**Vacuum glass lifter for a crane hook**

**Who and why**
- Glass processors lift sheets off cutting tables and stand them in racks, or the reverse. Today that takes four people and slings.
- They run the lifter themselves on two shifts, and their own fitters repair it.

**What it must do**
- Grip, lift and tilt one clean, dry sheet of up to 400 kg, held upright or flat.
- Lift 1,000 mm on its own, at 100 mm/s with a full load.
- Tilt by power through 90 degrees, and turn by hand about the hook.
- Take sheets up to 3.0 m wide and 1.5 m high, and small ones of 1.0 x 0.6 m up to 100 kg.
- One operator steers it, with hands at least 0.9 m from an upright sheet. A grip takes 300 N downward or sideways.

**Where it fits**
- Crane hook: bar up to 16 mm thick; eye at least 55 mm wide and 45 mm high at its middle.
- No more than 2.4 m from hook seat to lowest point, fully raised and at any tilt.
- Own mass at most 125 kg.
- Shop air only, 0.6 to 0.8 MPa, through a 10 mm hose and a G1/4 inlet. No electricity. Glass dust in the air.

**Safety (EN 13155)**
- Grip of at least twice the load.
- Audible warning of low vacuum.
- Sheet held for 5 minutes after the air fails.
- A burst hose drops or swings nothing.
- Release needs two hands, and a hanging sheet cannot be let go.

**Repair**
- Seals and gripping faces change with hand tools. Seals, bearings and valves are catalogue sizes.

**Business**
- 200 a year.
- Factory cost up to EUR 3,200 each; special tools up to EUR 20,000 in all.
- Maker: a small plate-work and machining shop. Nothing longer than 600 mm fits its lathe or mill.

## Design

**What 400 kg asks of the lifter**

The sheet weighs 3.92 kN. Of an own mass I estimate at 112 kg, about 102 kg travels with it, so the hoist lifts 4.9 kN. Upright, the sheet hangs beside the hoist's axis and bends everything above it. Flat, it pulls straight off the gripping faces. A failed air supply or a torn hose must leave both cases standing.

**Six cups, not four**

A cup with a 256 mm lip seals at about 225 mm once pressed down, which is 39,760 mm². The alarm comes at 60 kPa, and dry rubber on glass has a friction of about 0.8. Four cups would then hold 4 x 39,760 x 0.06 x 0.8 = 7.6 kN upright, short of the 7.85 kN that twice the load needs. Six hold 11.5 kN.

Four cups sit on arms, 1,310 x 800 mm between centres. Two sit on short stubs, 588 mm apart. The arms plug into sockets and come off for small sheets. The two middle cups then hold 3.8 kN, nearly four times a 100 kg sheet.

If four cups share a flat sheet, each takes 981 N, 527 mm out from the frame. That is 517 N m, or about 91 MPa at the root of a 50 x 50 x 2 mm socket. The screw holes see about 95. Mild steel tube, which yields at 235, bears twice that, and is light.

**Lifting inside 2.4 m of headroom**

A rope hoist would let the sheet swing as it is pushed into a rack. A cylinder guides it, and needs no gearbox or friction brake. Its rod hangs from the hook and its barrel travels with the load.

At 0.6 MPa a 100 mm bore with a 32 mm rod pulls 4.2 kN, too little. A 125 mm bore pulls 11,468 mm² x 0.6 MPa = 6.9 kN. I estimate 0.9 kN of friction, so the need is 5.8 kN.

Much of the friction comes from the offset sheet. Taken at the cup lips, it hangs 185 mm from the axis, and at full stroke the rod's guides are about half way down from the hook. They see 3.92 kN x 185 mm x 0.53 = 380 N m. The long gland keeps its bush 146 mm from the piston's guide ring, so each bears 2.6 kN. The 32 mm rod bends at about 120 MPa; a 25 mm one would reach 250.

Only the rod side gets air. Pressure under the piston would push the loop out of the hook once the lifter has landed. The end cap just breathes through a filter, and the lifter sinks by its weight.

**Tilting beside the hoist**

Placed end to end with the hoist, the tilt cylinder's 504 mm body would bring the height to about 2.6 m. It stands in front of the barrel instead, on trunnions between two 10 mm cheeks, and pushes a pair of cranks on the cup frame.

Standing the sheet upright takes 3.92 kN x 180 mm plus about 40 N m for the frame, 746 N m in all. The crank's lever is 188 mm there, so the rod must push 4.0 kN. A 400 kg sheet of full size is 36 mm thick, so its middle lies 11 mm beyond the lips and makes that 4.2. An 80 mm bore gives 3.0 kN at 0.6 MPa; 100 mm gives 4.7. The stroke is 348 mm, and the pistons' end faces are the stops.

A straight crank would strike the hoist's lower cap with the frame flat, so the crank is a dog-leg. Two 10 mm dowels a side carry its moment, and screws clamp it. Four more dowels carry the sheet's 726 N m from the cheeks into the bars under the hoist: 726 / (2 x 0.08) = 4.5 kN each.

**Turning at the hook**

A 14 mm loop is welded to a round housing. A 51205 thrust ball bearing carries the spindle in it, and a bush guides it. Air enters through a rotary fitting on top, so turning twists no hose. A pinned collar locks the spindle's thread in the hoist rod.

**Keeping hands and hoses clear**

Two flat bars, 35 x 15 mm, carry the control box and two loop grips. The grips' centre line is 1,030 mm from the cup lips. A 300 N push down on one grip puts 540 N on the nearer bar, because the grip lies outside it. With the box's weight that gives about 160 MPa at the screw holes; a 30 mm high bar would pass the steel's yield.

A spiral hose of 6.5 turns, 80 mm across its centre line, holds 1.6 m of tube for the 1 m stroke. The lines between the mast and the box follow one boom bar in a bundle.

**When air or vacuum fails**

Check valves in the hoist's loaded port and both tilt ports lock the air in. Each cup has its own holding valve.

Twice the upright load needs 41 kPa. From 68 kPa, the 1.3 l of cups and hoses would last under 4 minutes at a leak of 0.09 l/min. A 2.5 l reserve raises that to over 10. Below 60 kPa a monitor blows a whistle and blocks raising and standing up.

With the air off, the 0.25 l receiver in the box would feed the whistle for only half a minute. A 2.5 l air store under the boom bars is joined to it. Together they hold 2.75 l x 6 bar = 16.5 l of free air, or 5.5 minutes at 3 l/min.

Release takes two buttons, one for each hand. A pressure valve blocks it while the hoist's rod side holds over 1.2 bar.

**Where the tool money goes**

At 200 a year, plates are laser-cut, tubes and flats sawn, round parts turned and caps milled. Cups come at 1,200 a year, so they alone get more than jigs: a rubber mould and a casting die. The 1,160 mm hoist rod is too long for the lathe, so it is ground shafting, drilled and tapped in a jig, then ground and chromed. Barrels are drawn aluminium tube. The 1,050 mm hoist barrel and its tie rods pass 600 mm too; how their ends are worked is still to be settled. Valves, bushes, seals, rod end and fittings are bought.

**Building and repairing it**

The steelwork is welded and coated first. The hoist closes with four tie rods, the swivel is screwed in and locked, and the cheeks close round the tilt cylinder. Frame, boom, valves, arms, cups and hoses follow. Each cheek stays paired with its foot bar, because their dowel holes are reamed together.

Cups come off with one pin and one hose. The hose slack lets the panel come 150 mm forward with everything plugged in.

**Check against the brief**

- 400 kg, upright and flat: lifting met on force, 6.9 kN for 5.8. Tilting is not shown: 4.7 kN for 4.2 leaves little for friction until the cranks grow, as below. Both to be proof-loaded.
- Lift of 1,000 mm, turning by hand: met. Tilt of 90 degrees: met at the pivot. A full sheet pulls the raised lifter out of plumb, by my estimate about 5 degrees, so it hangs that much short of upright. The pivot must turn 5 degrees further on longer cranks, notched deeper for the cross tie: today's would strike it, and their lever of 179 mm there would take 4.4 of the 4.7 kN before friction. Stroke, clearance and push, friction included, have to be worked out for it.
- 100 mm/s: expected at 0.7 MPa. Missed at 0.6, where I estimate 70 to 85. The whole air line from hook to hoist must grow from 8 to 10 mm, fittings to match; its pressure loss has to be worked out.
- Sheet sizes: the smallest covers the armless frame, about 845 x 525 mm over its two cups. Sag of a 3 m sheet is to be tested.
- Hands: met, 1,030 mm. Grip load: met, 160 MPa downward and about 60 sideways, box included, against a yield of 235.
- Hook: met; 14 mm bar, eye 66 mm wide and 51 high.
- Headroom: met, 2.08 m at the worst tilt, 2.30 with a full sheet.
- Mass: 112 kg estimated, and about 115 with the changes still to be modelled; to be weighed.
- Air supply, inlet and no electricity: met.
- Grip: 2.9 times upright at the alarm point, on dry glass with a friction of 0.8; to be tested. Twice needs 0.55, and suction-cup tables often give 0.5, which makes 1.8 times. Unless the test shows more, the cups must grow.
- Warning: given for the reserve; whether the 90 dB whistle is heard from inside the box has to be measured in shop noise. With the air off, the whistle lasts about 5.5 minutes, fading as the pressure falls. Missed for the cups: the monitor does not sense them, so a leaking cup may show only on the gauge. A second monitor must read the cups' line while they grip. The pulse that sets the vacuum valve leaves no signal for that, so one has to be worked out.
- Five minutes without air: to be leak-tested.
- Burst hose: the check valves hold hoist and tilt; to be tested. Missed for the thin hose that tells the release lock the hoist's pressure: if it tears, a 0.4 mm orifice lets the load sink, by my estimate at under 2 mm/s. This hose goes when the release lock changes, as below.
- Two-handed release: missed by 12 mm. The button heads stand 248 mm apart, and ISO 13851 asks 260 against one hand's span; they must move outward. No release while hanging: met above about 70 kg while air carries the load. Missed below that, and for any sheet when the hoist has been vented onto its bottom stop; there only the two hands guard it. The price is a wait of some 4 s after landing a full sheet. The lock must become a valve in the swivel that sends release air down a thin coiled hose only while the hook's load is below a limit just under the empty lifter's weight with its arms off. The hoist then vents further, so the wait grows to about 6 s by my estimate; how far the freed lifter dips has to be tested.
- Repair with hand tools, catalogue seals and bearings: met, except that worn pads come with their bonded inserts. Catalogue valves: not shown; each needs a maker's part number, the swivel valve too.
- Two shifts: life not shown. The buyer must say how many lifts a day; then welds and rod need a fatigue sum.
- Glass dust: wipers and filters are drawn, but the cups' holding valves lie ahead of the filter; whether they still shut is to be tested.
- Cost: not costed; EUR 3,200 each and EUR 20,000 for tools both need quotes before release. Sawn and laser-cut steel, bought valves and moulds for the cups alone serve it.

**Not yet in the model that follows**
- Holding up its release: swivel valve, cup monitor, button spacing, 10 mm air line, extra tilt with longer cranks.

design.py (build123d, millimetres) builds the pieces and their assembly, and ends with product, the parts list, where each made piece names the folder of its shop programs. Part 1 of 4:

FILE: design.py
"""Air-powered vacuum glass lifter for 400 kg: swivel, hoist cylinder, tilt cylinder and six cups."""

import math
from types import SimpleNamespace

from build123d import *


# ---------------------------------------------------------------- main axes
HOIST_STROKE = 1000
PIVOT_Y, PIVOT_Z = 5, 558  # tilt axis; the hoist's axis is the z axis
TRUNNION_Y, TRUNNION_Z = -202, 849
CRANK_Y, CRANK_Z = -178, -174  # eye pin from the pivot, frame upright
TILT_RANGE, TILT_POSE = 90, 5
LOOP_TURN = -45
PAYLOAD = 400

# ---------------------------------------------------------------- threads
PITCH = {3: 0.5, 4: 0.7, 5: 0.8, 6: 1, 8: 1.25, 10: 1.5, 12: 1.75, 16: 2, 20: 2.5}
TAP_DRILL = {3: 2.5, 4: 3.3, 5: 4.2, 6: 5, 8: 6.8, 10: 8.5, 12: 10.2, 16: 14, 20: 17.5}
G18, G14, G38 = (9.73, 0.907, 8.8), (13.16, 1.337, 11.8), (16.66, 1.337, 15.5)  # ISO 228 ports: major, pitch, drill
POINT, LEAD = 0.3, 0.5  # height of a drill's point, in diameters; a bore's lead-in

# ---------------------------------------------------------------- swivel
LOOP_BAR, LOOP_R, LOOP_TOP, CROSSBAR_Z = 14, 40, 2082, 2010
HOUSING_Z, HOUSING_H = 1892, 41
HOUSING_D = 2 * LOOP_R - LOOP_BAR
THRUST_D, THRUST_H, THRUST_BALL, THRUST_BALLS = 47, 15, 8.7, 11  # bearing 51205
THRUST_SEAT, THRUST_BORE = HOUSING_H + 1 - THRUST_H, THRUST_D + 1
JOURNAL, BUSH_D, BUSH_L = 25, 28, 25  # all five wrapped bushes
SHAFT_D, SOCKET_PLAY = JOURNAL - 0.05, 0.05
SPINDLE_D, SPINDLE_Z, SPINDLE_BODY, SPINDLE_WASHER = 45, 1848, 43.5, 3  # z = 0 is its shoulder on the hoist rod
SPINDLE_L, SPINDLE_THREAD, SPINDLE_PITCH, SPINDLE_NUT_H = 112, 20, 1.5, 20
SPINDLE_NECK = HOUSING_Z + THRUST_SEAT + THRUST_H - SPINDLE_Z  # the nut clamps its washer on this shoulder, which leaves the housing 0.5 of end play
SPINDLE_PORT, SPINDLE_FLATS, SPINDLE_FLATS_L = 23, 36, 20  # spanner flats; one is the port's sealing face to ISO 1179-1
SPINDLE_TAIL, SPINDLE_STEP = 26, 10  # the threaded tail in the rod, and the step in the collar
TOMMY_D, TOMMY_AT = 6, 6.5  # the rod's cross hole, for a pin spanner and then for the set screws' dog points
COLLAR_PIN, SET_SCREW, SET_SCREW_L, DOG_D, DOG_L = 5, 8, 8, 5.5, 2
SPIRAL_R, SPIRAL_Z, SPIRAL_PITCH, SPIRAL_TURNS = 40, 1811, 8.5, 6.5  # the supply hose round the hoist's gland

# ---------------------------------------------------------------- cylinders
# The hoist's long gland and the guide ring at its piston's far end stand 146 apart at full stroke, as a stop tube would hold them
HOIST = SimpleNamespace(bore=125, wall=5, cap=150, ties=114, tie=12, rod=32, screw=16, seat=12, piston=40, gap=1016,
                        lips=(21.5, 30.2), guide_at=4, guide=15, gland=116, play=0.4, bush=(36, 20))
TILT = SimpleNamespace(bore=100, wall=4, cap=112, ties=86, tie=10, rod=25, screw=12, seat=6, piston=36, gap=372.2,
                       lips=(4, 25.8), guide_at=13, guide=10, gland=32, play=0.1, bush=None)
CAP_H, CAP_R, HOIST_FOOT_Z = 45, 5, 621
BARREL_LEAD, BARREL_LEAD_L = 0.4, 1.5  # lead-in for the piston seals
REGISTER_H, REGISTER_PLAY, BARREL_ROOM = 5, 0.1, 1  # each cap centres the barrel by its bore, and leaves its outside free
PORT_AT, NEEDLE_AT, NEEDLE_OFF, BYPASS_IN = 29, 27, 16, 25  # from a cap's inner face, centre line and side
NEEDLE_THREAD, NEEDLE_CHAMBER, NEEDLE_SEAT, NEEDLE_SUNK = (8, 1, 7), 30, 6, 3.5  # half a turn open
NEEDLE_BORE, NEEDLE_HEAD, NEEDLE_THREAD_L, NEEDLE_RING, NEEDLE_CORD, NEEDLE_RING_AT = 10, 6.5, 9, 7.5, 1.5, 3  # its head seals in a reamed bore
NEEDLE_MOUTH, NEEDLE_MOUTH_L, NEEDLE_LEAD_L = 11, 2.8, 1.5  # its O-ring passes the circlip's groove untouched, then a lead-in of 18 degrees to ISO 3601-2
CLIP_GROOVE, CLIP_SLOT, CLIP_T, CLIP_AT = 11.4, 1.1, 1, 1.2  # a circlip DIN 472 11 x 1 keeps the needle in
CORD, CORD_GROOVE, CORD_DEEP = 2, 2.65, 1.5  # O-rings and their grooves
CUSHION_D, CUSHION_L, CUSHION_BORE, CUSHION_LAND, POCKET_DEEP = 40, 18, 44, 21, 36
CUSHION_SEAL_D, CUSHION_SEAL_L, CUSHION_SEAL_AT = 50, 5, 2  # its groove lies this far under the face of the cap's spigot
STOP_D, STOP_H = 64, 1  # the piston stops on a raised land, so that air reaches its whole face
PISTON_WEB, PISTON_SCREW_L, PISTON_THREAD_L, PISTON_COUNTERBORE = 6, 50, 30, 25
LIP_DEEP, LIP_GROOVE, GUIDE_T = 6, 6.2, 1.5  # piston seals
GLAND_D, GLAND_SPIGOT, GLAND_FLANGE_D, GLAND_FLANGE = 46, 8, 54, 4
ROD_SEAL_AT, ROD_SEAL_L, ROD_SEAL_W, ROD_BUSH_PLAY, ROD_BUSH_SUNK = 15, 5.2, 4, 0.06, 2
WIPER_L, WIPER_W, WIPER_OPEN, WIPER_LAND, WIPER_H = 5, 4, 5.5, 2, 8  # open housing to ISO 6195 type A, through which the lip stands out
SEAL_PLAY, RETAINER_W, RETAINER_SCREWS = 0.2, 78, 54
SLEEVE_NUT_D, SLEEVE_NUT_L = 16, 20
SCALLOP_H, SCALLOP_IN, SCALLOP_R, SCALLOP_W, SLIT_W, SLIT_X = 31, 7.5, 4.4, 44, 9, 27.5  # recesses in the tilt caps' sides
TIE_THREAD, TIE_ENGAGED = 30, 20
BLOCK_H, TRUNNION_SEAT, TRUNNION_PIN_IN = 42, 22, 28
EYE_D, EYE_BALL, EYE_W, EYE_SHANK, EYE_ENGAGED, EYE_PITCH = 20, 34.9, 25, 77, 28, 1.5  # rod end M20 x 1.5
ROD_THREAD_L, ROD_FLATS, ROD_FLATS_AT, ROD_FLATS_L = 42, 22, 47, 12

# ---------------------------------------------------------------- carrier
PLATE, CHEEK_X = 10, 80  # plate thickness; inner face of a cheek
CHEEK_R, CHEEK_REAR, CHEEK_CHIN, CHEEK_THROAT = 30, 71, 580, -72
CHEEK_SLOTS, SLOT_W, SLOT_SLANT = [(-188, 788, 36), (-178, 740, 48), (-168, 693, 62)], 18, 12  # y, z, length
BEARING_L, BEARING_PILOT, BEARING_PILOT_L, BEARING_SCREWS = 23, 34, 4, 23
END_PLAY = 0.5  # on each side of the shafts and their spacers
SHAFT_END = CHEEK_X + BEARING_PILOT_L + END_PLAY
FOOT_W, FOOT_H, FOOT_L, FOOT_SCREWS = 32, 30, 140, 16
DOWEL_D, DOWEL_L, DOWEL_Y, DOWEL_FIT = 10, 24, 40, 0.03  # they carry the sheet's moment into the foot bars; flush and painted over
TIE_BAR_D, TIE_BAR_Y, TIE_BAR_Z = 20, 55, 564
BOOM_T, BOOM_H, BOOM_Z, BOOM_START = 15, 35, 636, -138
BOOM_SCREWS = [(y, BOOM_Z + z) for y in (-152, -210) for z in (-8, 8)]
REGULATOR_X, REGULATOR_Y, REGULATOR_Z, REGULATOR_SCREWS = -114, -184, 684, [(30, -16), (48, -16)]

# ---------------------------------------------------------------- control box
BOX_W, BOX_H, BOX_D, BOX_Y, BOX_Z = 340, 255, 123, -683, 621
SHEET, BEND_R, BOX_LIP, BOX_GAP, PANEL_T = 1.5, 1.5, 18, 0.3, 2
RAIL_H, RAIL_T, RAIL_L, RAIL_Z, RAIL_PITCH = 30, 15, 402, 627, 228
HANDLE_D, HANDLE_WALL, HANDLE_X, HANDLE_OUT, HANDLE_R = 22, 2, 187, 162, 44
BOOM_X = CHEEK_X - BOOM_T / 2
BOX_SCREWS = [(s * BOOM_X, w) for s in (-1, 1) for w in (-60, 45)]
PANEL_EDGE, TAB_W, TAB_L, TAB_T = 8, 16, 30, 4
LIP_SCREWS = [(u, s * (BOX_H / 2 - PANEL_EDGE)) for u in (-160, 0, 160) for s in (-1, 1)]
PANEL_SCREWS = LIP_SCREWS + [(s * (BOX_W / 2 - PANEL_EDGE), 0) for s in (-1, 1)]
BUTTONS = {name: (s * 137, w) for names, w in ((("lower", "raise"), 90), (("upright", "flat"), 31), (("suck", "release"), -90)) for name, s in zip(names, (-1, 1))}
BUTTON_HOLE, BUTTON_TRAVEL, TAG_T, BEZEL_H = 22.5, 3, 1.5, 13  # IEC 60947-5-1 D22 cut-out
GAUGE_AT, GAUGE_HOLE = (0, 35), 41
SIGN_T, LOAD_PLATE, NOTICE_PLATE, WARNING_PLATE = 0.5, (171, 54), (76, 54), (39, 39)
LOAD_PLATE_AT, NOTICE_AT, WARNING_AT = (0, 88), (115, -29), (0, -30)
GROMMET_AT, GROMMET_HOLE = (-109, 10), 35
WINDOW_AT, WINDOW_D = (22, 24), 46  # the reserve's ports come in here; the air store's hose, exhaust air and the whistle's sound go out
DECK_T, DECK_W, DECK_H, UNIT_FOOT = 5, 292, 208, 3.5  # valve plate

# The vacuum reserve stands between the boom bars, on the box's back; its ports reach into the box
RESERVE = SimpleNamespace(at=(0, -11), d=125, length=225, strap=(175, 25, 3), straps=(-35, 70),
                          ports={"in": (28, 14, 24, 8), "out": (28, 34, 24, 8), "sense": (11, 24, 24, 4)})
RESERVE_SCREWS = [(s * BOOM_X, w) for s in (-1, 1) for w in RESERVE.straps]

# The air store hangs under the boom bars; its hose reaches the air receiver through the box's window
STORE = SimpleNamespace(at=(0, -420), d=125, length=225, strap=(175, 25, 3), straps=(-490, -350), ports={"out": (0, -420, 12, 4)})
STORE_SCREWS = [(s * BOOM_X, y) for s in (-1, 1) for y in STORE.straps]

# Units on the valve plate: place, feet and push-in ports (x, y, height of the mouth, tube)
MANIFOLD = SimpleNamespace(at=(-12, -52), size=(106, 60, 24), feet=[(-40, -37), (40, 37)], stations={"hoist": -12, "tilt": 12},
                           ports={"in": (-40, 0, 40, 8), "ejector": (40, 22, 40, 8), "pilot": (40, -14, 36, 4)})
SPOOL = SimpleNamespace(size=(22, 92, 32), screws=[(-6.5, -25), (6.5, 25)],
                        ports={"4": (0, 11, 48, 8), "2": (0, -11, 48, 8), "14": (0, 39, 44, 4), "12": (0, -39, 44, 4)})
HOIST_SPOOL = SimpleNamespace(ports={name: SPOOL.ports[name] for name in ("14", "12")})  # its port 4 takes a throttle and its port 2 a plug, in place of push-in fittings
EJECTOR = SimpleNamespace(at=(56, -50), size=(22, 76, 36), feet=[(0, -44), (17, 28)], ports={"in": (0, -26, 52, 8), "vacuum": (0, 18, 52, 8)})
GRIPPING = SimpleNamespace(at=(100, -8), size=(22, 92, 32), feet=[(0, -52), (0, 52)],
                           ports={"14": (0, 39, 44, 4), "reserve": (0, 20, 48, 8), "cups": (0, 0, 48, 8), "blow": (0, -20, 44, 4), "12": (0, -39, 44, 4)})
STRAINER = SimpleNamespace(at=(-40, 22), size=(44, 26, 44), feet=[(-28, 0), (28, 0)], ports={"out": (-11, 0, 60, 8), "in": (11, 0, 60, 8), "gauge": (0, 8, 56, 4)})
RECEIVER = SimpleNamespace(at=(40, 78), d=54, length=130, feet=[(-72, -14), (72, 14)], store=(-2, -33, 28),  # the side port to the air store
                           ports={"monitor": (-44, 0, 66, 4), "flat": (-24, 0, 66, 4), "lower": (-4, 0, 66, 4), "suck": (16, 0, 66, 4), "in": (30, 0, 66, 4)})
MONITOR = SimpleNamespace(at=(-72, 80), size=(46, 26, 30), feet=[(-29, 0), (29, 0)],
                          ports={"low": (-16, 0, 42, 4), "raise": (3, 6, 42, 4), "upright": (3, -6, 42, 4), "in": (16, 6, 42, 4), "sense": (16, -6, 42, 4)})
WHISTLE = SimpleNamespace(at=(-126, 62), size=(14, 16, 16), feet=[(-13, 0), (13, 0)], ports={"in": (0, 0, 28, 4)})
PULSE = SimpleNamespace(at=(128, -30), size=(16, 40, 24), feet=[(0, -26), (0, 26)], ports={"out": (0, 11, 36, 4), "in": (0, 0, 36, 4), "through": (0, -11, 36, 4)})
LOWERING = SimpleNamespace(at=(-76, -22), size=(11, 34, 14), feet=[(0, -23), (0, 23)], ports={"check": (0, 11, 26, 4), "in": (0, 0, 26, 4), "valve": (0, -11, 26, 4)})
RELEASING = SimpleNamespace(at=(108, -80), size=(34, 11, 14), feet=[(-23, 0), (23, 0)], ports={"in": (-11, 0, 26, 4), "blow": (0, 0, 26, 4), "valve": (11, 0, 26, 4)})
LOCK = SimpleNamespace(at=(-108, -64), size=(26, 46, 24), feet=[(0, -34), (0, 34)], ports={"sense": (0, 14, 36, 4), "out": (0, 0, 36, 4), "in": (0, -14, 36, 4)})
SHUTTLE = SimpleNamespace(at=(128, 44), size=(16, 48, 24), feet=[(0, -35), (0, 35)],
                          ports={"raise": (0, 18, 36, 4), "through": (0, 6, 36, 4), "out": (0, -6, 36, 4), "release": (0, -18, 36, 4)})
UNITS = [MANIFOLD, EJECTOR, GRIPPING, STRAINER, RECEIVER, MONITOR, WHISTLE, PULSE, LOWERING, RELEASING, LOCK, SHUTTLE]
BUTTON_PORTS = {"in": (-27, 8, -24, 4), "out": (-27, -8, -24, 4)}

# ---------------------------------------------------------------- cup frame
TUBE, FRAME_WALL, FRAME_R, ARM_WALL, ARM_R = 50, 3, 5, 2, 4
FRAME_W, FRAME_H = 370, 378
FRAME_Y, FRAME_Z = 107, -16  # middle of the frame from the pivot, frame upright
CRANK_X, CRANK_NOSE, HUB_R = 23, 28, 36  # inner face of a crank
CRANK_SCREWS = [(HUB_R * math.cos(math.radians(a)), HUB_R * math.sin(math.radians(a))) for a in (235, 280, 325)]
CRANK_DOWELS = [(-33, -4), (41, -41)]
ARM_ANGLE, SOCKET_L, ARM_L, ARM_CUP, ARM_SEAM = 27, 175, 413, 352, 2.5  # the seam is room for the weld round the spigot
SOCKET_PIN, SOCKET_SCREW, STUB_L, STUB_CUP, STUB_SCREW = 98, 60, 178, 109, 72
SPIGOT, SPIGOT_OUT, SPIGOT_IN, PLUG_WELDS = 45, 130, 70, (20, 50)
PIN_D, PIN_L, PIN_HOLE, RING_D, RING_WIRE = 10, 90, 10.5, 25, 1.6
WELD_NUT_H, VENT = 6.5, 4
VACUUM_Z, VACUUM_BLOCK, VACUUM_SCREWS, VACUUM_HOLE = -82, (44, 40, 20), 14, 18
CROSS_ARM, CROSS_EAR, CROSS_SCREWS = 20, 26, 13

# ---------------------------------------------------------------- cups
CUP_D, CUP_SHOULDER, CUP_STEP, CUP_PIN = 256, 214, 182, 73  # the pin's height over the lip
INSERT_D, INSERT_T, INSERT_BACK, INSERT_PORT = 174, 10, 31, 16
KEY_D, KEY_PCD, KEYS = 10, 154, 8  # holes in the insert, through which the rubber joins its back lip
PAD_FACE, PAD_RIBS, PAD_RIB_H, PAD_PORT, COLLAR_SQUEEZE = 14, (24, 66, 90), 7, 6, 1.5
DISC_D, DISC_T, DISC_PCD, DISC_PORT = 155, 7, 132, 48
DISC_SCREWS = [(DISC_PCD / 2 * math.cos(math.radians(a)), DISC_PCD / 2 * math.sin(math.radians(a))) for a in (45, 90, 135, 225, 270, 315)]
EAR_GAP, EAR_T, EAR_L, EAR_END, EAR_TOP, DRAFT, CAST_R = 50, 10, 63, 18, 54, 2, 2
GUSSET_X, GUSSET_T, GUSSET_H, GUSSET_OUT, ROCK_X, ROCK_GAP, CUP_ROCK = 17, 6, 26, 58, 52, 3, 3

UP, DOWN = (Align.CENTER, Align.CENTER, Align.MIN), (Align.CENTER, Align.CENTER, Align.MAX)
SIDES = (-1, 1)
CORNERS = [(sx, sy) for sx in SIDES for sy in SIDES]


def tan(angle):
    return math.tan(math.radians(angle))


# ---------------------------------------------------------------- features
def outline(points, plane=Plane.XY):
    """A sketch through points (u, v) or (u, v, corner radius)."""
    with BuildSketch(plane) as sketch:
        with BuildLine():
            Polyline([p[:2] for p in points], close=True)
        make_face()
        for u, v, r in (p for p in points if len(p) == 3):
            fillet(sketch.vertices().sort_by_distance((u, v, 0))[0], r)
    return sketch.sketch


def section(points):
    """Half a round piece, (radius, z), to be revolved."""
    return outline(points, Plane.XZ)


def drilled(at, along, d, depth, **more):
    """A hole, with its depth to the drill's tip."""
    return {"at": list(at), "along": list(along), "d": d, "depth": depth, **more}


def tapped(at, along, size, length, depth=None):
    """A coarse metric thread, or one given as (major, pitch, drill), in a hole that is drilled three pitches deeper."""
    major, pitch, d = size if isinstance(size, tuple) else (size, PITCH[size], TAP_DRILL[size])
    return drilled(at, along, d, depth or round(length + 3 * pitch + POINT * d, 1), tap=major, pitch=pitch, tap_depth=length)


def bores(holes):
    """The room that these holes take."""
    rooms = []
    for h in holes:
        r, tip = h.get("ream", h["d"]) / 2, h["depth"]
        mouth = [(h["tap"] / 2, 0), (h["tap"] / 2, h["tap_depth"]), (r, h["tap_depth"])] if "tap" in h else [(r, 0)]
        with BuildPart() as room:
            revolve(section([(0, 0), *mouth, (r, tip - 2 * r * POINT), (0, tip)]), Axis.Z)
        rooms.append(Plane(h["at"], z_dir=h["along"]) * room.part)
    return rooms


def through(points, z, d, thickness):
    return [drilled((x, y, z), (0, 0, -1), d, round(thickness + 1 + POINT * d, 1)) for x, y in points]


def tapped_through(points, z, size, thickness):
    return [tapped((x, y, z), (0, 0, -1), size, thickness + 2 * PITCH[size]) for x, y in points]


def reamed(point, d):
    """Through a piece of the carrier's plate."""
    return drilled((*point, PLATE), (0, 0, -1), round(d - 0.5, 1), PLATE + 10, ream=d)


def square(pitch):
    return [(sx * pitch / 2, sy * pitch / 2) for sx, sy in CORNERS]


def hexagon(flats, plane=Plane.XY):
    with BuildSketch(plane) as sketch:
        RegularPolygon(flats / 2, 6, major_radius=False)
    return sketch.sketch


def rod_profile(d, length, edge=1):
    return [(0, 0), (d / 2 - edge, 0), (d / 2, edge), (d / 2, length - edge), (d / 2 - edge, length), (0, length)]


def ring(inner, outer, length):
    with BuildPart() as piece:
        Cylinder(outer / 2, length, align=UP)
        Hole(inner / 2)
    return piece.part


def square_tube(size, wall, radius, start, end, holes=(), mitre=0):
    with BuildPart() as tube:
        with BuildSketch(Plane.XY.offset(start - size * tan(mitre))):
            RectangleRounded(size, size, radius)
            RectangleRounded(size - 2 * wall, size - 2 * wall, radius - wall, mode=Mode.SUBTRACT)
        extrude(amount=end - start + size * tan(mitre))
        if mitre:
            split(bisect_by=Plane((0, 0, start), z_dir=(-tan(mitre), 0, 1)))
        if holes:
            add(bores(holes), mode=Mode.SUBTRACT)
    return tube.part


def flat_bar(width, height, length, holes=()):
    with BuildPart() as bar:
        Box(width, height, length, align=UP)
        if holes:
            add(bores(holes), mode=Mode.SUBTRACT)
    return bar.part


def turned(profile, holes=()):
    with BuildPart() as piece:
        revolve(section(profile), Axis.Z)
        if holes:
            add(bores(holes), mode=Mode.SUBTRACT)
    return piece.part


def plate(blank, thickness, holes=()):
    with BuildPart() as piece:
        extrude(blank, thickness, dir=(0, 0, 1))
        if holes:
            add(bores(holes), mode=Mode.SUBTRACT)
    return piece.part


def end_threads(length, size, deep):
    return [tapped((0, 0, 0), (0, 0, 1), size, deep), tapped((0, 0, length), (0, 0, -1), size, deep)]


# ---------------------------------------------------------------- swivel
LOOP_LEG = LOOP_TOP - LOOP_BAR / 2 - LOOP_R - HOUSING_Z


def make_loop():
    with BuildPart() as loop:
        with BuildLine(Plane.XZ) as path:
            Line((-LOOP_R, 0), (-LOOP_R, LOOP_LEG))
            ThreePointArc((-LOOP_R, LOOP_LEG), (0, LOOP_LEG + LOOP_R), (LOOP_R, LOOP_LEG))
            Line((LOOP_R, LOOP_LEG), (LOOP_R, 0))
        with BuildSketch(Plane.XY.shift_origin((-LOOP_R, 0, 0))):
            Circle(LOOP_BAR / 2)
        sweep(path=path.line)
    return loop.part


def make_crossbar():
    with BuildPart() as bar:
        Cylinder(LOOP_BAR / 2, HOUSING_D, align=UP)
    return bar.part


def make_swivel_housing():
    r, seat, bore = HOUSING_D / 2, THRUST_BORE / 2, BUSH_D / 2
    return turned([(bore + 0.5, 0), (r - 1, 0), (r, 1), (r, HOUSING_H - 1), (r - 1, HOUSING_H), (seat + 0.5, HOUSING_H),
                   (seat, HOUSING_H - 0.5), (seat, THRUST_SEAT), (bore, THRUST_SEAT), (bore, 0.5)])


SPINDLE_RELIEF, SPINDLE_RELIEF_L = SPINDLE_THREAD - 2.3, 2 * SPINDLE_PITCH
SPINDLE_INLET = tapped((0, 0, SPINDLE_L), (0, 0, -1), G14, 10, SPINDLE_L - SPINDLE_PORT + 10)
SPINDLE_OUTLET = tapped((-SPINDLE_FLATS / 2, 0, SPINDLE_PORT), (1, 0, 0), G14, 9, SPINDLE_FLATS / 2)
# The collar is slid down while the spindle is tightened by its flats against the rod's cross hole. Then its screws lock into that hole, and it is drilled and pinned to the spindle
COLLAR_BORE, COLLAR_L = HOIST.rod + 2 * SOCKET_PLAY, 2 * TOMMY_AT + SPINDLE_STEP
COLLAR_HOLES = [drilled((0, SPINDLE_D / 2, COLLAR_L - SPINDLE_STEP / 2), (0, -1, 0), COLLAR_PIN, SPINDLE_D + 3),
                *[tapped((s * SPINDLE_D / 2, 0, TOMMY_AT), (-s, 0, 0), SET_SCREW, 9) for s in SIDES]]
SPINDLE_PIN_HOLE = drilled((0, HOIST.rod / 2, SPINDLE_STEP / 2), (0, -1, 0), COLLAR_PIN, HOIST.rod + 3)


def spanner_flats(d, across_flats, middle, length):
    """The room of two spanner flats that face x."""
    with BuildPart() as room:
        with Locations([(s * (across_flats + d) / 2, 0, middle) for s in SIDES]):
            Box(d, d, length)
    return room.part


def make_spindle():
    r, step, neck, screw, relief = SPINDLE_D / 2, HOIST.rod / 2, SHAFT_D / 2, SPINDLE_THREAD / 2, SPINDLE_RELIEF / 2
    with BuildPart() as spindle:
        revolve(section([(0, -SPINDLE_TAIL), (screw - 1, -SPINDLE_TAIL), (screw, 1 - SPINDLE_TAIL), (screw, -SPINDLE_RELIEF_L), (relief, -SPINDLE_RELIEF_L), (relief, 0),
                         (step - LEAD, 0), (step, LEAD), (step, SPINDLE_STEP), (r - LEAD, SPINDLE_STEP), (r, SPINDLE_STEP + LEAD),
                         (r, SPINDLE_BODY - 1), (r - 1, SPINDLE_BODY), (neck, SPINDLE_BODY),
                         (neck, SPINDLE_NECK), (relief, SPINDLE_NECK), (relief, SPINDLE_NECK + SPINDLE_RELIEF_L), (screw, SPINDLE_NECK + SPINDLE_RELIEF_L),
                         (screw, SPINDLE_L - 1), (screw - 1, SPINDLE_L), (0, SPINDLE_L)]), Axis.Z)
        add(spanner_flats(SPINDLE_D, SPINDLE_FLATS, SPINDLE_PORT, SPINDLE_FLATS_L), mode=Mode.SUBTRACT)
        add(bores([SPINDLE_INLET, SPINDLE_OUTLET, SPINDLE_PIN_HOLE]), mode=Mode.SUBTRACT)
    return spindle.part


def make_lock_collar():
    r, bore = SPINDLE_D / 2, COLLAR_BORE / 2
    return turned([(bore + LEAD, 0), (r, 0), (r, COLLAR_L), (bore + LEAD, COLLAR_L), (bore, COLLAR_L - LEAD), (bore, LEAD)], COLLAR_HOLES)


# ---------------------------------------------------------------- cylinders; a cap's z runs outward from its inner face, its port faces -y
def barrel_bed(c):
    """How deep the barrel's end lies in a cap."""
    return c.seat + REGISTER_H


def barrel_length(c):
    return c.gap + 2 * barrel_bed(c)


def seat_d(c):
    return c.bore + 2 * c.wall + BARREL_ROOM


def barrel_profile(c):
    r, outside, length = c.bore / 2, c.bore / 2 + c.wall, barrel_length(c)
    return [(r + BARREL_LEAD, 0), (r, BARREL_LEAD_L), (r, length - BARREL_LEAD_L), (r + BARREL_LEAD, length), (outside, length), (outside, 0)]


def needle_mouth(c, head):
    return NEEDLE_OFF if head else -NEEDLE_OFF, -c.cap / 2, NEEDLE_AT


def cap_side_holes(c, head):
    """The port with its gallery, and the cushion needle's sealing bore, chamber and seat; both open into the pocket."""
    port, needle = (0, -c.cap / 2, PORT_AT), needle_mouth(c, head)
    return [tapped(port, (0, 1, 0), G38, 10),
            drilled(port, (0, 1, 0), 8, c.cap / 2 - 12),
            drilled(needle, (0, 1, 0), NEEDLE_BORE - 0.2, NEEDLE_SUNK + NEEDLE_HEAD + 4.5, ream=NEEDLE_BORE),
            tapped(needle, (0, 1, 0), NEEDLE_THREAD, NEEDLE_SUNK + NEEDLE_HEAD + NEEDLE_THREAD_L + 2.5, NEEDLE_CHAMBER),
            drilled(needle, (0, 1, 0), NEEDLE_SEAT, c.cap / 2 - 10)]


def cap_inner_holes(c, head):
    x, side, z = needle_mouth(c, head)
    bypass = drilled((x, side + BYPASS_IN, c.seat), (0, 0, 1), 4, z - c.seat + 1)
    return [bypass, *[drilled((x, y, 0), (0, 0, 1), c.tie + 1, CAP_H + 5) for x, y in square(c.ties)]]


GLAND_RECESS, NUT_RECESS = GLAND_FLANGE_D + 0.2, SLEEVE_NUT_D + 1
RETAINER_HOLES = [tapped((x, y, CAP_H), (0, 0, -1), 8, 18) for x, y in square(RETAINER_SCREWS)]


SCALLOPS = [*[(0, s * SLIT_X, SLIT_W) for s in SIDES], *[(turn, 0, SCALLOP_W) for turn in (90, 180, 270)]]  # side, middle, width


def cap_hollow(c, head):
    """The barrel's bed with its O-ring groove and the spigot that centres it, the pocket with the cushion seal's groove; in a head, the gland's seat too."""
    seat, register, seal, pocket, bore = seat_d(c) / 2, (c.bore - REGISTER_PLAY) / 2, CUSHION_SEAL_D / 2, CUSHION_BORE / 2, GLAND_D / 2
    outer, inner = ((c.bore + c.wall + s * CORD_GROOVE) / 2 for s in (1, -1))
    bed, groove, flange = barrel_bed(c), c.seat + CUSHION_SEAL_AT, CAP_H - GLAND_FLANGE
    mouth = [(0, 0), (seat + LEAD, 0), (seat, LEAD), (seat, bed), (outer, bed), (outer, bed + CORD_DEEP), (inner, bed + CORD_DEEP), (inner, bed),
             (register, bed), (register, c.seat + LEAD), (register - LEAD, c.seat),
             (pocket + LEAD, c.seat), (pocket, c.seat + LEAD), (pocket, groove), (seal, groove), (seal, groove + CUSHION_SEAL_L), (pocket, groove + CUSHION_SEAL_L)]
    if not head:
        return [*mouth, (pocket, POCKET_DEEP), (0, POCKET_DEEP)]
    return [*mouth, (pocket, CUSHION_LAND), (bore, CUSHION_LAND), (bore, flange - LEAD), (bore + LEAD, flange),
            (GLAND_RECESS / 2, flange), (GLAND_RECESS / 2, CAP_H), (0, CAP_H)]


def needle_entry():
    """The mouth of a needle's bore, with the circlip's groove and the O-ring's lead-in."""
    mouth, groove, end = NEEDLE_MOUTH / 2, CLIP_GROOVE / 2, NEEDLE_MOUTH_L + NEEDLE_LEAD_L
    return [(0, 0), (mouth, 0), (mouth, CLIP_AT), (groove, CLIP_AT), (groove, CLIP_AT + CLIP_SLOT), (mouth, CLIP_AT + CLIP_SLOT),
            (mouth, NEEDLE_MOUTH_L), (NEEDLE_BORE / 2, end), (0, end)]


def cap(c, head, holes=(), sunk_nuts=False, scallops=()):
    with BuildPart() as piece:
        with BuildSketch():
            RectangleRounded(c.cap, c.cap, CAP_R)
        extrude(amount=CAP_H)
        revolve(section(cap_hollow(c, head)), Axis.Z, mode=Mode.SUBTRACT)
        for turn, x, width in scallops:
            with BuildSketch(Plane.XY.offset(CAP_H).rotated((0, 0, turn))):
                with Locations((x, -c.cap / 2)):
                    RectangleRounded(width, 2 * SCALLOP_IN, SCALLOP_R)
            extrude(amount=-SCALLOP_H, mode=Mode.SUBTRACT)
        if sunk_nuts:
            with Locations([(x, y, CAP_H) for x, y in square(c.ties)]):
                Cylinder(NUT_RECESS / 2, SLEEVE_NUT_L, align=DOWN, mode=Mode.SUBTRACT)
        add(bores([*cap_side_holes(c, head), *cap_inner_holes(c, head), *holes]), mode=Mode.SUBTRACT)
        add(Plane(needle_mouth(c, head), z_dir=(0, 1, 0)) * turned(needle_entry()), mode=Mode.SUBTRACT)
    return piece.part


def piston_grooves(c):
    """Start, width and root diameter of the two seal grooves and the guide ring's."""
    return sorted([*[(z, LIP_GROOVE, c.bore - 2 * LIP_DEEP) for z in c.lips], (c.guide_at, c.guide, c.bore - 2 * GUIDE_T)])


PISTON_PLAY = 0.6


def piston_bores(c):
    """Diameters of the screw's hole, and of the bore and the recess of the O-ring that seals it under the rod."""
    return c.screw + 0.5, c.screw + 1, c.screw + 2 * CORD + 2


def piston_face(c):
    """From the tip of a cushion boss over the stop land to the rim, with z = 0 on the land."""
    r, boss, land = (c.bore - PISTON_PLAY) / 2, CUSHION_D / 2, STOP_D / 2
    return [(boss - 1, -CUSHION_L), (boss, 1 - CUSHION_L), (boss, 0), (land, 0), (land, STOP_H), (r - 1, STOP_H), (r, STOP_H + 1)]


def piston(c):
    r, top, floor = (c.bore - PISTON_PLAY) / 2, c.piston + CUSHION_L, c.piston - PISTON_WEB
    socket, head, (hole, _, recess) = c.rod / 2 + SOCKET_PLAY, PISTON_COUNTERBORE / 2, (d / 2 for d in piston_bores(c))
    grooves = [p for z, w, d in piston_grooves(c) for p in ((r, z), (d / 2, z), (d / 2, z + w), (r, z + w))]
    return turned([(head, -CUSHION_L), *piston_face(c), *grooves, *[(radius, c.piston - z) for radius, z in piston_face(c)[::-1]],
                   (socket + LEAD, top), (socket, top - LEAD), (socket, floor), (recess, floor),
                   (recess, floor - CORD_DEEP), (hole, floor - CORD_DEEP), (hole, PISTON_WEB), (head, PISTON_WEB)])


def wiper_at(c):
    return c.gland - WIPER_LAND - WIPER_L


def gland_grooves(c):
    """Start, width and root diameter of the rod seal's groove and the wiper's."""
    return [(ROD_SEAL_AT, ROD_SEAL_L, c.rod + 2 * ROD_SEAL_W), (wiper_at(c), WIPER_L, c.rod + 2 * WIPER_W)]


GLAND_RING_AT, GLAND_FIT = 3, GLAND_D - 0.08
ROD_BUSH_AT = wiper_at(HOIST) - ROD_BUSH_SUNK - HOIST.bush[1]


def gland(c):
    r, bore, root, rim, shoulder = GLAND_FIT / 2, (c.rod + c.play) / 2, GLAND_D / 2 - CORD_DEEP, GLAND_FLANGE_D / 2, GLAND_SPIGOT + GLAND_FLANGE
    with BuildPart() as piece:
        revolve(section([(bore + 0.5, 0), (r - 0.5, 0), (r, 0.5), (r, GLAND_RING_AT), (root, GLAND_RING_AT),
                         (root, GLAND_RING_AT + CORD_GROOVE), (r, GLAND_RING_AT + CORD_GROOVE), (r, GLAND_SPIGOT),
                         (rim, GLAND_SPIGOT), (rim, shoulder), (r, shoulder), (r, c.gland - 1), (r - 1, c.gland), (bore, c.gland), (bore, 0.5)]), Axis.Z)
        mouth, seat = (wiper_at(c), WIPER_L + WIPER_LAND, c.rod + WIPER_OPEN), [(ROD_BUSH_AT, c.gland - ROD_BUSH_AT, c.bush[0])] if c.bush else []
        for z, length, d in [*gland_grooves(c), mouth, *seat]:
            with Locations((0, 0, z)):
                Cylinder(d / 2, length, align=UP, mode=Mode.SUBTRACT)
    return piece.part


HOIST_BASE_Z = HOIST_FOOT_Z + CAP_H
HOIST_HEAD_Z = HOIST_BASE_Z + HOIST.gap
HOIST_PISTON_Z = HOIST_BASE_Z - HOIST.seat
HOIST_ROD_Z = HOIST_PISTON_Z + HOIST.piston - PISTON_WEB
HOIST_ROD_L, HOIST_ROD_EDGE = SPINDLE_Z - HOIST_ROD_Z, 0.5
HOIST_ROD_D = HOIST.rod - ROD_BUSH_PLAY  # as ground; chromed, it is the f7 shaft of its ISO 3547 bush
HOIST_TIE_L = TIE_ENGAGED + 2 * CAP_H + HOIST.gap + 17
HOIST_PISTON_THREAD, TILT_PISTON_THREAD = (tapped((0, 0, 0), (0, 0, 1), c.screw, PISTON_THREAD_L) for c in (HOIST, TILT))
HOIST_ROD_HOLES = [HOIST_PISTON_THREAD, drilled((HOIST.rod / 2, 0, HOIST_ROD_L - TOMMY_AT), (-1, 0, 0), TOMMY_D, HOIST.rod + 3),
                   tapped((0, 0, HOIST_ROD_L), (0, 0, -1), (SPINDLE_THREAD, SPINDLE_PITCH, SPINDLE_THREAD - SPINDLE_PITCH), SPINDLE_TAIL + 3)]


def eye_at(tilt):
    """The eye pin's y and z with the frame tilted so far from upright."""
    c, s = math.cos(math.radians(tilt)), math.sin(math.radians(tilt))
    return PIVOT_Y + CRANK_Y * c + CRANK_Z * s, PIVOT_Z - CRANK_Y * s + CRANK_Z * c


def eye_reach(tilt):
    return math.dist(eye_at(tilt), (TRUNNION_Y, TRUNNION_Z))


TILT_HEAD_Z = BLOCK_H / 2 + CAP_H  # along the cylinder, from its trunnions
TILT_END_Z = TILT_HEAD_Z + TILT.gap
TILT_ROD_L = round(TILT_HEAD_Z - TILT.seat + PISTON_WEB + eye_reach(0) - EYE_SHANK + EYE_ENGAGED, 1)
TILT_TIE_L = TIE_ENGAGED + 2 * CAP_H + TILT.gap - 8


def make_hoist_barrel():
    return turned(barrel_profile(HOIST))


def make_hoist_head():
    return cap(HOIST, True, RETAINER_HOLES)


def make_hoist_end_cap():
    return cap(HOIST, False)


def make_hoist_piston():
    return piston(HOIST)


def make_hoist_gland():
    return gland(HOIST)


def make_hoist_rod():
    return turned(rod_profile(HOIST_ROD_D, HOIST_ROD_L, HOIST_ROD_EDGE), HOIST_ROD_HOLES)


def make_hoist_tie_rod():
    return turned(rod_profile(HOIST.tie, HOIST_TIE_L))


RETAINER_SCREW_HOLES = through(square(RETAINER_SCREWS), PLATE, 9, PLATE)


def retainer_blank():
    with BuildSketch() as blank:
        RectangleRounded(RETAINER_W, RETAINER_W, 12)
        Circle(GLAND_D / 2 + 0.5, mode=Mode.SUBTRACT)
    return blank.sketch


def make_gland_retainer():
    return plate(retainer_blank(), PLATE, RETAINER_SCREW_HOLES)


def make_tilt_barrel():
    return turned(barrel_profile(TILT))


def make_tilt_head():
    return cap(TILT, True, scallops=SCALLOPS)


def make_tilt_end_cap():
    return cap(TILT, False, sunk_nuts=True, scallops=SCALLOPS)


def make_tilt_piston():
    return piston(TILT)


def make_tilt_gland():
    return gland(TILT)


def make_tilt_tie_rod():
    return turned(rod_profile(TILT.tie, TILT_TIE_L))


ROD_RELIEF, ROD_RELIEF_L = EYE_D - 2.4, 3.15


def make_tilt_rod():
    r, screw, relief, shoulder = TILT.rod / 2, EYE_D / 2, ROD_RELIEF / 2, TILT_ROD_L - ROD_THREAD_L
    with BuildPart() as rod:
        revolve(section([(0, 0), (r - 0.5, 0), (r, 0.5), (r, shoulder - 1), (r - 1, shoulder), (relief, shoulder),
                         (relief, shoulder + ROD_RELIEF_L), (screw, shoulder + ROD_RELIEF_L),
                         (screw, TILT_ROD_L - 1.2), (screw - 1.2, TILT_ROD_L), (0, TILT_ROD_L)]), Axis.Z)
        add(spanner_flats(TILT.rod, ROD_FLATS, TILT_ROD_L - ROD_FLATS_AT - ROD_FLATS_L / 2, ROD_FLATS_L), mode=Mode.SUBTRACT)
        add(bores([TILT_PISTON_THREAD]), mode=Mode.SUBTRACT)
    return rod.part


BLOCK_BORE, BLOCK_R = GLAND_D + 1, 2
BLOCK_HOLES = [tapped((x, y, BLOCK_H / 2), (0, 0, -1), TILT.tie, TIE_ENGAGED + 4) for x, y in square(TILT.ties)]
BLOCK_SEAT = drilled((TILT.cap / 2, 0, 0), (-1, 0, 0), TRUNNION_SEAT - 0.5, TILT.cap + 10, ream=TRUNNION_SEAT)
TRUNNION_PIN_L, TRUNNION_PRESS = SHAFT_END - TILT.cap / 2 + TRUNNION_PIN_IN, TRUNNION_SEAT + 0.04
SHAFT_THREAD = 18
TRUNNION_PIN_HOLE = tapped((0, 0, TRUNNION_PIN_L), (0, 0, -1), 8, SHAFT_THREAD)


def make_trunnion_block():
    with BuildPart() as block:
        with BuildSketch():
            RectangleRounded(TILT.cap, TILT.cap, BLOCK_R)
            Circle(BLOCK_BORE / 2, mode=Mode.SUBTRACT)
        extrude(amount=BLOCK_H / 2, both=True)
        add(bores([*BLOCK_HOLES, BLOCK_SEAT]), mode=Mode.SUBTRACT)
    return block.part


def make_trunnion_pin():
    press, r = TRUNNION_PRESS / 2, SHAFT_D / 2
    return turned([(0, 0), (press - 1, 0), (press, 1), (press, TRUNNION_PIN_IN), (r, TRUNNION_PIN_IN), (r, TRUNNION_PIN_L - 1),
                   (r - 1, TRUNNION_PIN_L), (0, TRUNNION_PIN_L)], [TRUNNION_PIN_HOLE])


# ---------------------------------------------------------------- carrier; a cheek is drawn in y and z about the pivot
def from_pivot(points):
    return [(p[0] - PIVOT_Y, p[1] - PIVOT_Z, *p[2:]) for p in points]


CHEEK_BEARINGS = [(PIVOT_Y, PIVOT_Z), (TRUNNION_Y, TRUNNION_Z)]
HOUSING_SCREWS = [(y, z + s * BEARING_SCREWS) for y, z in CHEEK_BEARINGS for s in SIDES]
FOOT_Z = HOIST_FOOT_Z - FOOT_H / 2
CHEEK_BOLTS = [(-FOOT_SCREWS, FOOT_Z), (FOOT_SCREWS, FOOT_Z), (TIE_BAR_Y, TIE_BAR_Z)]
# Each cheek is screwed to its foot bar, and their dowel holes are drilled and reamed in one pass. A floating reamer then opens the bar's to a sliding fit, and the pair is marked and kept together
DOWELS = [(s * DOWEL_Y, FOOT_Z) for s in SIDES]
CHEEK_HOLES = [*through(from_pivot(HOUSING_SCREWS + BOOM_SCREWS), PLATE, 6.6, PLATE), *through(from_pivot(CHEEK_BOLTS), PLATE, 10.5, PLATE),
               *tapped_through(from_pivot([(REGULATOR_Y + y, REGULATOR_Z + z) for y, z in REGULATOR_SCREWS]), PLATE, 5, PLATE),
               *[reamed(place, DOWEL_D - DOWEL_FIT) for place in from_pivot(DOWELS)]]


def cheek_blank():
    front, top = TRUNNION_Y - CHEEK_R, TRUNNION_Z + CHEEK_R + 1
    edge = [(front, top, CHEEK_R - 1), (front, CHEEK_CHIN + 6, 45), (PIVOT_Y + 15, PIVOT_Z - 40, 40), (CHEEK_REAR, PIVOT_Z - 4, 12), (CHEEK_REAR - 4, HOIST_FOOT_Z, 6),
            (CHEEK_THROAT, HOIST_FOOT_Z, 45), (TRUNNION_Y + CHEEK_R - 7, top, CHEEK_R - 1)]
    shape = outline(from_pivot(edge))
    with BuildSketch() as blank:
        add(shape)
        with Locations(from_pivot(CHEEK_BEARINGS)):
            Circle(BEARING_PILOT / 2, mode=Mode.SUBTRACT)
        for y, z, length in from_pivot(CHEEK_SLOTS):
            with Locations((y, z)):
                SlotOverall(length, SLOT_W, rotation=SLOT_SLANT, mode=Mode.SUBTRACT)
    return blank.sketch


def make_cheek():
    return plate(cheek_blank(), PLATE, CHEEK_HOLES)


FOOT_X = CHEEK_X - FOOT_W / 2
FOOT_HOLES = [*[tapped((HOIST.ties / 2 - FOOT_X, FOOT_H / 2, (FOOT_L + s * HOIST.ties) / 2), (0, -1, 0), HOIST.tie, FOOT_H + 4) for s in SIDES],
              *[tapped((FOOT_W / 2, 0, FOOT_L / 2 + s * FOOT_SCREWS), (-1, 0, 0), 10, 19) for s in SIDES],
              *[drilled((FOOT_W / 2, 0, FOOT_L / 2 + y), (-1, 0, 0), DOWEL_D - 0.2, DOWEL_L - PLATE + 7, ream=DOWEL_D + DOWEL_FIT) for y, _ in DOWELS]]


def make_foot_bar():
    return flat_bar(FOOT_W, FOOT_H, FOOT_L, FOOT_HOLES)


CROSS_TIE_HOLES = end_threads(2 * CHEEK_X, 10, 19)


def make_cross_tie():
    return turned(rod_profile(TIE_BAR_D, 2 * CHEEK_X), CROSS_TIE_HOLES)


BEARING_HOLES = [tapped((0, s * BEARING_SCREWS, 0), (0, 0, -1), 6, 13) for s in SIDES]
PILOT_FIT = BEARING_PILOT - 0.3


def make_bearing_housing():
    r, pilot, bore = CHEEK_R, PILOT_FIT / 2, BUSH_D / 2
    return turned([(bore + 0.5, -BEARING_L), (r - 1, -BEARING_L), (r, 1 - BEARING_L), (r, 0), (pilot, 0), (pilot, BEARING_PILOT_L - 0.5), (pilot - 0.5, BEARING_PILOT_L),
                   (bore + 0.5, BEARING_PILOT_L), (bore, BEARING_PILOT_L - 0.5), (bore, 0.5 - BEARING_L)], BEARING_HOLES)


def make_pivot_shaft():
    return turned(rod_profile(SHAFT_D, 2 * SHAFT_END), end_threads(2 * SHAFT_END, 8, SHAFT_THREAD))


LUG_X = CRANK_X + PLATE
PIVOT_SPACER = (JOURNAL + 0.5, 35, CHEEK_X - BEARING_L - LUG_X - PLATE - END_PLAY)  # bore, outside, length

EYE_SPACER = (EYE_D + 0.2, 25, CRANK_X - EYE_W / 2 - END_PLAY)
EYE_PIN_D, EYE_PIN_L = EYE_D - 0.05, 2 * (LUG_X + END_PLAY)


def make_pivot_spacer():
    return ring(*PIVOT_SPACER)


def make_eye_spacer():
    return ring(*EYE_SPACER)


def make_eye_pin():
    return turned(rod_profile(EYE_PIN_D, EYE_PIN_L), end_threads(EYE_PIN_L, 8, SHAFT_THREAD))


# ---------------------------------------------------------------- boom and control box
BOOM_L = BOOM_START - BOX_Y - RAIL_T
BOOM_HOLES = [*[tapped((BOOM_T / 2, z - BOOM_Z, BOOM_START - y), (-1, 0, 0), 6, BOOM_T + 2) for y, z in BOOM_SCREWS],
              *[tapped((0, -BOOM_H / 2, BOOM_START - y), (0, 1, 0), 6, 15) for y in STORE.straps]]
UPRIGHT_L = RAIL_PITCH - RAIL_H
UPRIGHT_HOLES = [tapped((0, -RAIL_T / 2, UPRIGHT_L / 2 + BOX_Z - RAIL_Z + w), (0, 1, 0), 6, RAIL_T + 2) for u, w in BOX_SCREWS + RESERVE_SCREWS if u > 0]


def make_boom_bar():
    return flat_bar(BOOM_T, BOOM_H, BOOM_L, BOOM_HOLES)


def make_upright():
    return flat_bar(RAIL_H, RAIL_T, UPRIGHT_L, UPRIGHT_HOLES)


def make_rail():
    return flat_bar(RAIL_H, RAIL_T, RAIL_L)


def make_handle():
    with BuildPart() as handle:
        with BuildLine(Plane.XZ) as path:
            FilletPolyline((-RAIL_PITCH / 2, 0), (-RAIL_PITCH / 2, HANDLE_OUT), (RAIL_PITCH / 2, HANDLE_OUT), (RAIL_PITCH / 2, 0), radius=HANDLE_R)
        with BuildSketch(Plane.XY.shift_origin((-RAIL_PITCH / 2, 0, 0))):
            Circle(HANDLE_D / 2)
            Circle(HANDLE_D / 2 - HANDLE_WALL, mode=Mode.SUBTRACT)
        sweep(path=path.line)
    return handle.part


BEND = BEND_R + SHEET
CLINCH_HOLE, BOX_HOLE = 5.4, 6.6
LIP_HOLES = through(LIP_SCREWS, BOX_D, CLINCH_HOLE, SHEET)
# Each wall: its turn about z, distance from the middle, and half the length of its foot, of itself and of its lip
WALLS = [(a, BOX_W / 2, BOX_H / 2 - BEND - SHEET, BOX_H / 2 - SHEET - BOX_GAP, 0) for a in (0, 180)]
WALLS += [(a, BOX_H / 2, BOX_W / 2 - BEND - SHEET, BOX_W / 2 - BOX_GAP, BOX_W / 2 - BEND) for a in (90, 270)]


def box_wall(out, foot, half, lip):
    """One wall with its bend; top and bottom have a lip that the panel is screwed to."""
    inner, top, neck = out - SHEET, BOX_D - SHEET, BOX_D - BEND - SHEET
    rim = [(out, BOX_D, BEND), (out - BOX_LIP, BOX_D), (out - BOX_LIP, top), (inner, top, BEND_R)] if lip else [(out, BOX_D), (inner, BOX_D)]
    profile = outline([(out - BEND - 1, 0), (out, 0, BEND), *rim, (inner, SHEET, BEND_R), (out - BEND - 1, SHEET)], Plane.XZ)
    steps = [(foot, 0), (foot, BEND + SHEET), (half, BEND + SHEET), *([(half, neck), (lip, neck), (lip, BOX_D)] if lip else [(half, BOX_D)])]
    face = outline(steps + [(-y, z) for y, z in steps[::-1]], Plane.YZ)
    with BuildPart() as wall:
        extrude(profile, half, both=True)
        extrude(face, out + 1, dir=(1, 0, 0), mode=Mode.INTERSECT)
    return wall.part


def make_box():
    with BuildPart() as box:
        Box(BOX_W - 2 * BEND, BOX_H - 2 * BEND - 2 * SHEET, SHEET, align=UP)
        Box(BOX_W - 2 * BEND - 2 * SHEET, BOX_H - 2 * BEND, SHEET, align=UP)
        for turn, *sizes in WALLS:
            add(box_wall(*sizes), rotation=(0, 0, turn))
        add(bores([*through(BOX_SCREWS, SHEET, BOX_HOLE, SHEET), *through([GROMMET_AT], SHEET, GROMMET_HOLE, SHEET),
                   *through([WINDOW_AT], SHEET, WINDOW_D, SHEET), *LIP_HOLES]), mode=Mode.SUBTRACT)
    return box.part


TAB_HOLES = tapped_through([(0, 0)], TAB_T, 4, TAB_T)


def tab_blank():
    wall = PANEL_EDGE - SHEET
    return outline([(wall, -TAB_L / 2), (wall, TAB_L / 2), (wall - TAB_W, TAB_L / 2, 4), (wall - TAB_W, -TAB_L / 2, 4)])


def make_box_tab():
    return plate(tab_blank(), TAB_T, TAB_HOLES)


def panel_outline():
    with BuildSketch() as blank:
        RectangleRounded(BOX_W, BOX_H, 3)
    return blank.sketch


def make_panel():
    with BuildSketch() as blank:
        add(panel_outline())
        for places, d in ((PANEL_SCREWS, 4.5), (BUTTONS.values(), BUTTON_HOLE), ([GAUGE_AT], GAUGE_HOLE)):
            with Locations(list(places)):
                Circle(d / 2, mode=Mode.SUBTRACT)
    return plate(blank.sketch, PANEL_T)


UNIT_SCREWS = [(unit.at[0] + x, unit.at[1] + y) for unit in UNITS for x, y in unit.feet]
DECK_HOLES = tapped_through(UNIT_SCREWS, DECK_T, 4, DECK_T)


def deck_blank():
    with BuildSketch() as blank:
        RectangleRounded(DECK_W, DECK_H, 6)
        for places, d in ((BOX_SCREWS, BOX_HOLE), ([GROMMET_AT], GROMMET_HOLE + 7), ([WINDOW_AT], WINDOW_D)):
            with Locations(places):
                Circle(d / 2, mode=Mode.SUBTRACT)
    return blank.sketch


def make_valve_plate():
    return plate(deck_blank(), DECK_T, DECK_HOLES)


def sign(size):
    with BuildSketch() as blank:
        RectangleRounded(*size, 1.5)
    return plate(blank.sketch, SIGN_T)


def make_load_plate():
    return sign(LOAD_PLATE)


def make_notice_plate():
    return sign(NOTICE_PLATE)


def make_warning_plate():
    return sign(WARNING_PLATE)


# ---------------------------------------------------------------- cup frame; tubes run along z, +y is the cups' side
def across(z, d=PIN_HOLE, size=TUBE):
    return drilled((size / 2, 0, z), (-1, 0, 0), d, size + 1 + round(POINT * d))


def back_hole(z, d, depth=10):
    return drilled((0, TUBE / 2, z), (0, -1, 0), d, depth)


POST_L, POST_X, RUNG_Z = FRAME_H - 2 * TUBE, (FRAME_W - TUBE) / 2, (FRAME_H - TUBE) / 2
MIDDLE_RUNG_L, SHORT_POST_L = FRAME_W - 2 * TUBE, (FRAME_H - 3 * TUBE) / 2
VACUUM_AT = VACUUM_Z + RUNG_Z - TUBE / 2
CROSS_X, HOSE_Y = POST_X + CROSS_SCREWS + CROSS_EAR, (TUBE + VACUUM_BLOCK[2]) / 2
SIDE_POST_HOLES = [tapped((s * CROSS_SCREWS, TUBE / 2, POST_L / 2 + VACUUM_Z - CROSS_EAR), (0, -1, 0), 3, FRAME_WALL + 2) for s in SIDES]  # one stays open as a vent
MIDDLE_RUNG_HOLES = [back_hole(MIDDLE_RUNG_L / 2, VENT)]  # vents for welding
UPPER_POST_HOLES = [back_hole(SHORT_POST_L / 2, VENT)]
LOWER_POST_HOLES = [back_hole(VACUUM_AT, VACUUM_HOLE, TUBE + 7), *[tapped((0, TUBE / 2, VACUUM_AT + s * VACUUM_SCREWS), (0, -1, 0), 3, FRAME_WALL + 2) for s in SIDES]]
STUB_HOLES = [across(STUB_CUP), drilled((0, -TUBE / 2, STUB_SCREW), (0, 1, 0), 9, 10)]
SOCKET_HOLES = [across(SOCKET_PIN), back_hole(SOCKET_SCREW, 9, TUBE + 4)]  # through both walls, so that one socket serves all four corners
ARM_HOLES = [across(ARM_CUP), *[back_hole(z, 10) for z in PLUG_WELDS]]
SPIGOT_SHIFT = (TUBE - SPIGOT) / 2 - ARM_WALL  # it lies against the wall on the cups' side
SPIGOT_HOLES = [drilled((SPIGOT / 2, -SPIGOT_SHIFT, SOCKET_PIN - SOCKET_L), (-1, 0, 0), PIN_HOLE, SPIGOT + 4)]


def make_rung():
    return square_tube(TUBE, FRAME_WALL, FRAME_R, 0, FRAME_W)


def make_middle_rung():
    return square_tube(TUBE, FRAME_WALL, FRAME_R, 0, MIDDLE_RUNG_L, MIDDLE_RUNG_HOLES)


def make_side_post():
    return square_tube(TUBE, FRAME_WALL, FRAME_R, 0, POST_L, SIDE_POST_HOLES)


def make_upper_post():
    return square_tube(TUBE, FRAME_WALL, FRAME_R, 0, SHORT_POST_L, UPPER_POST_HOLES)


def make_lower_post():
    return square_tube(TUBE, FRAME_WALL, FRAME_R, 0, SHORT_POST_L, LOWER_POST_HOLES)


def make_stub():
    return square_tube(TUBE, ARM_WALL, ARM_R, 0, STUB_L, STUB_HOLES)


def make_socket():
    return square_tube(TUBE, ARM_WALL, ARM_R, 0, SOCKET_L - ARM_SEAM, SOCKET_HOLES, ARM_ANGLE)


def make_arm():
    return square_tube(TUBE, ARM_WALL, ARM_R, 0, ARM_L, ARM_HOLES)
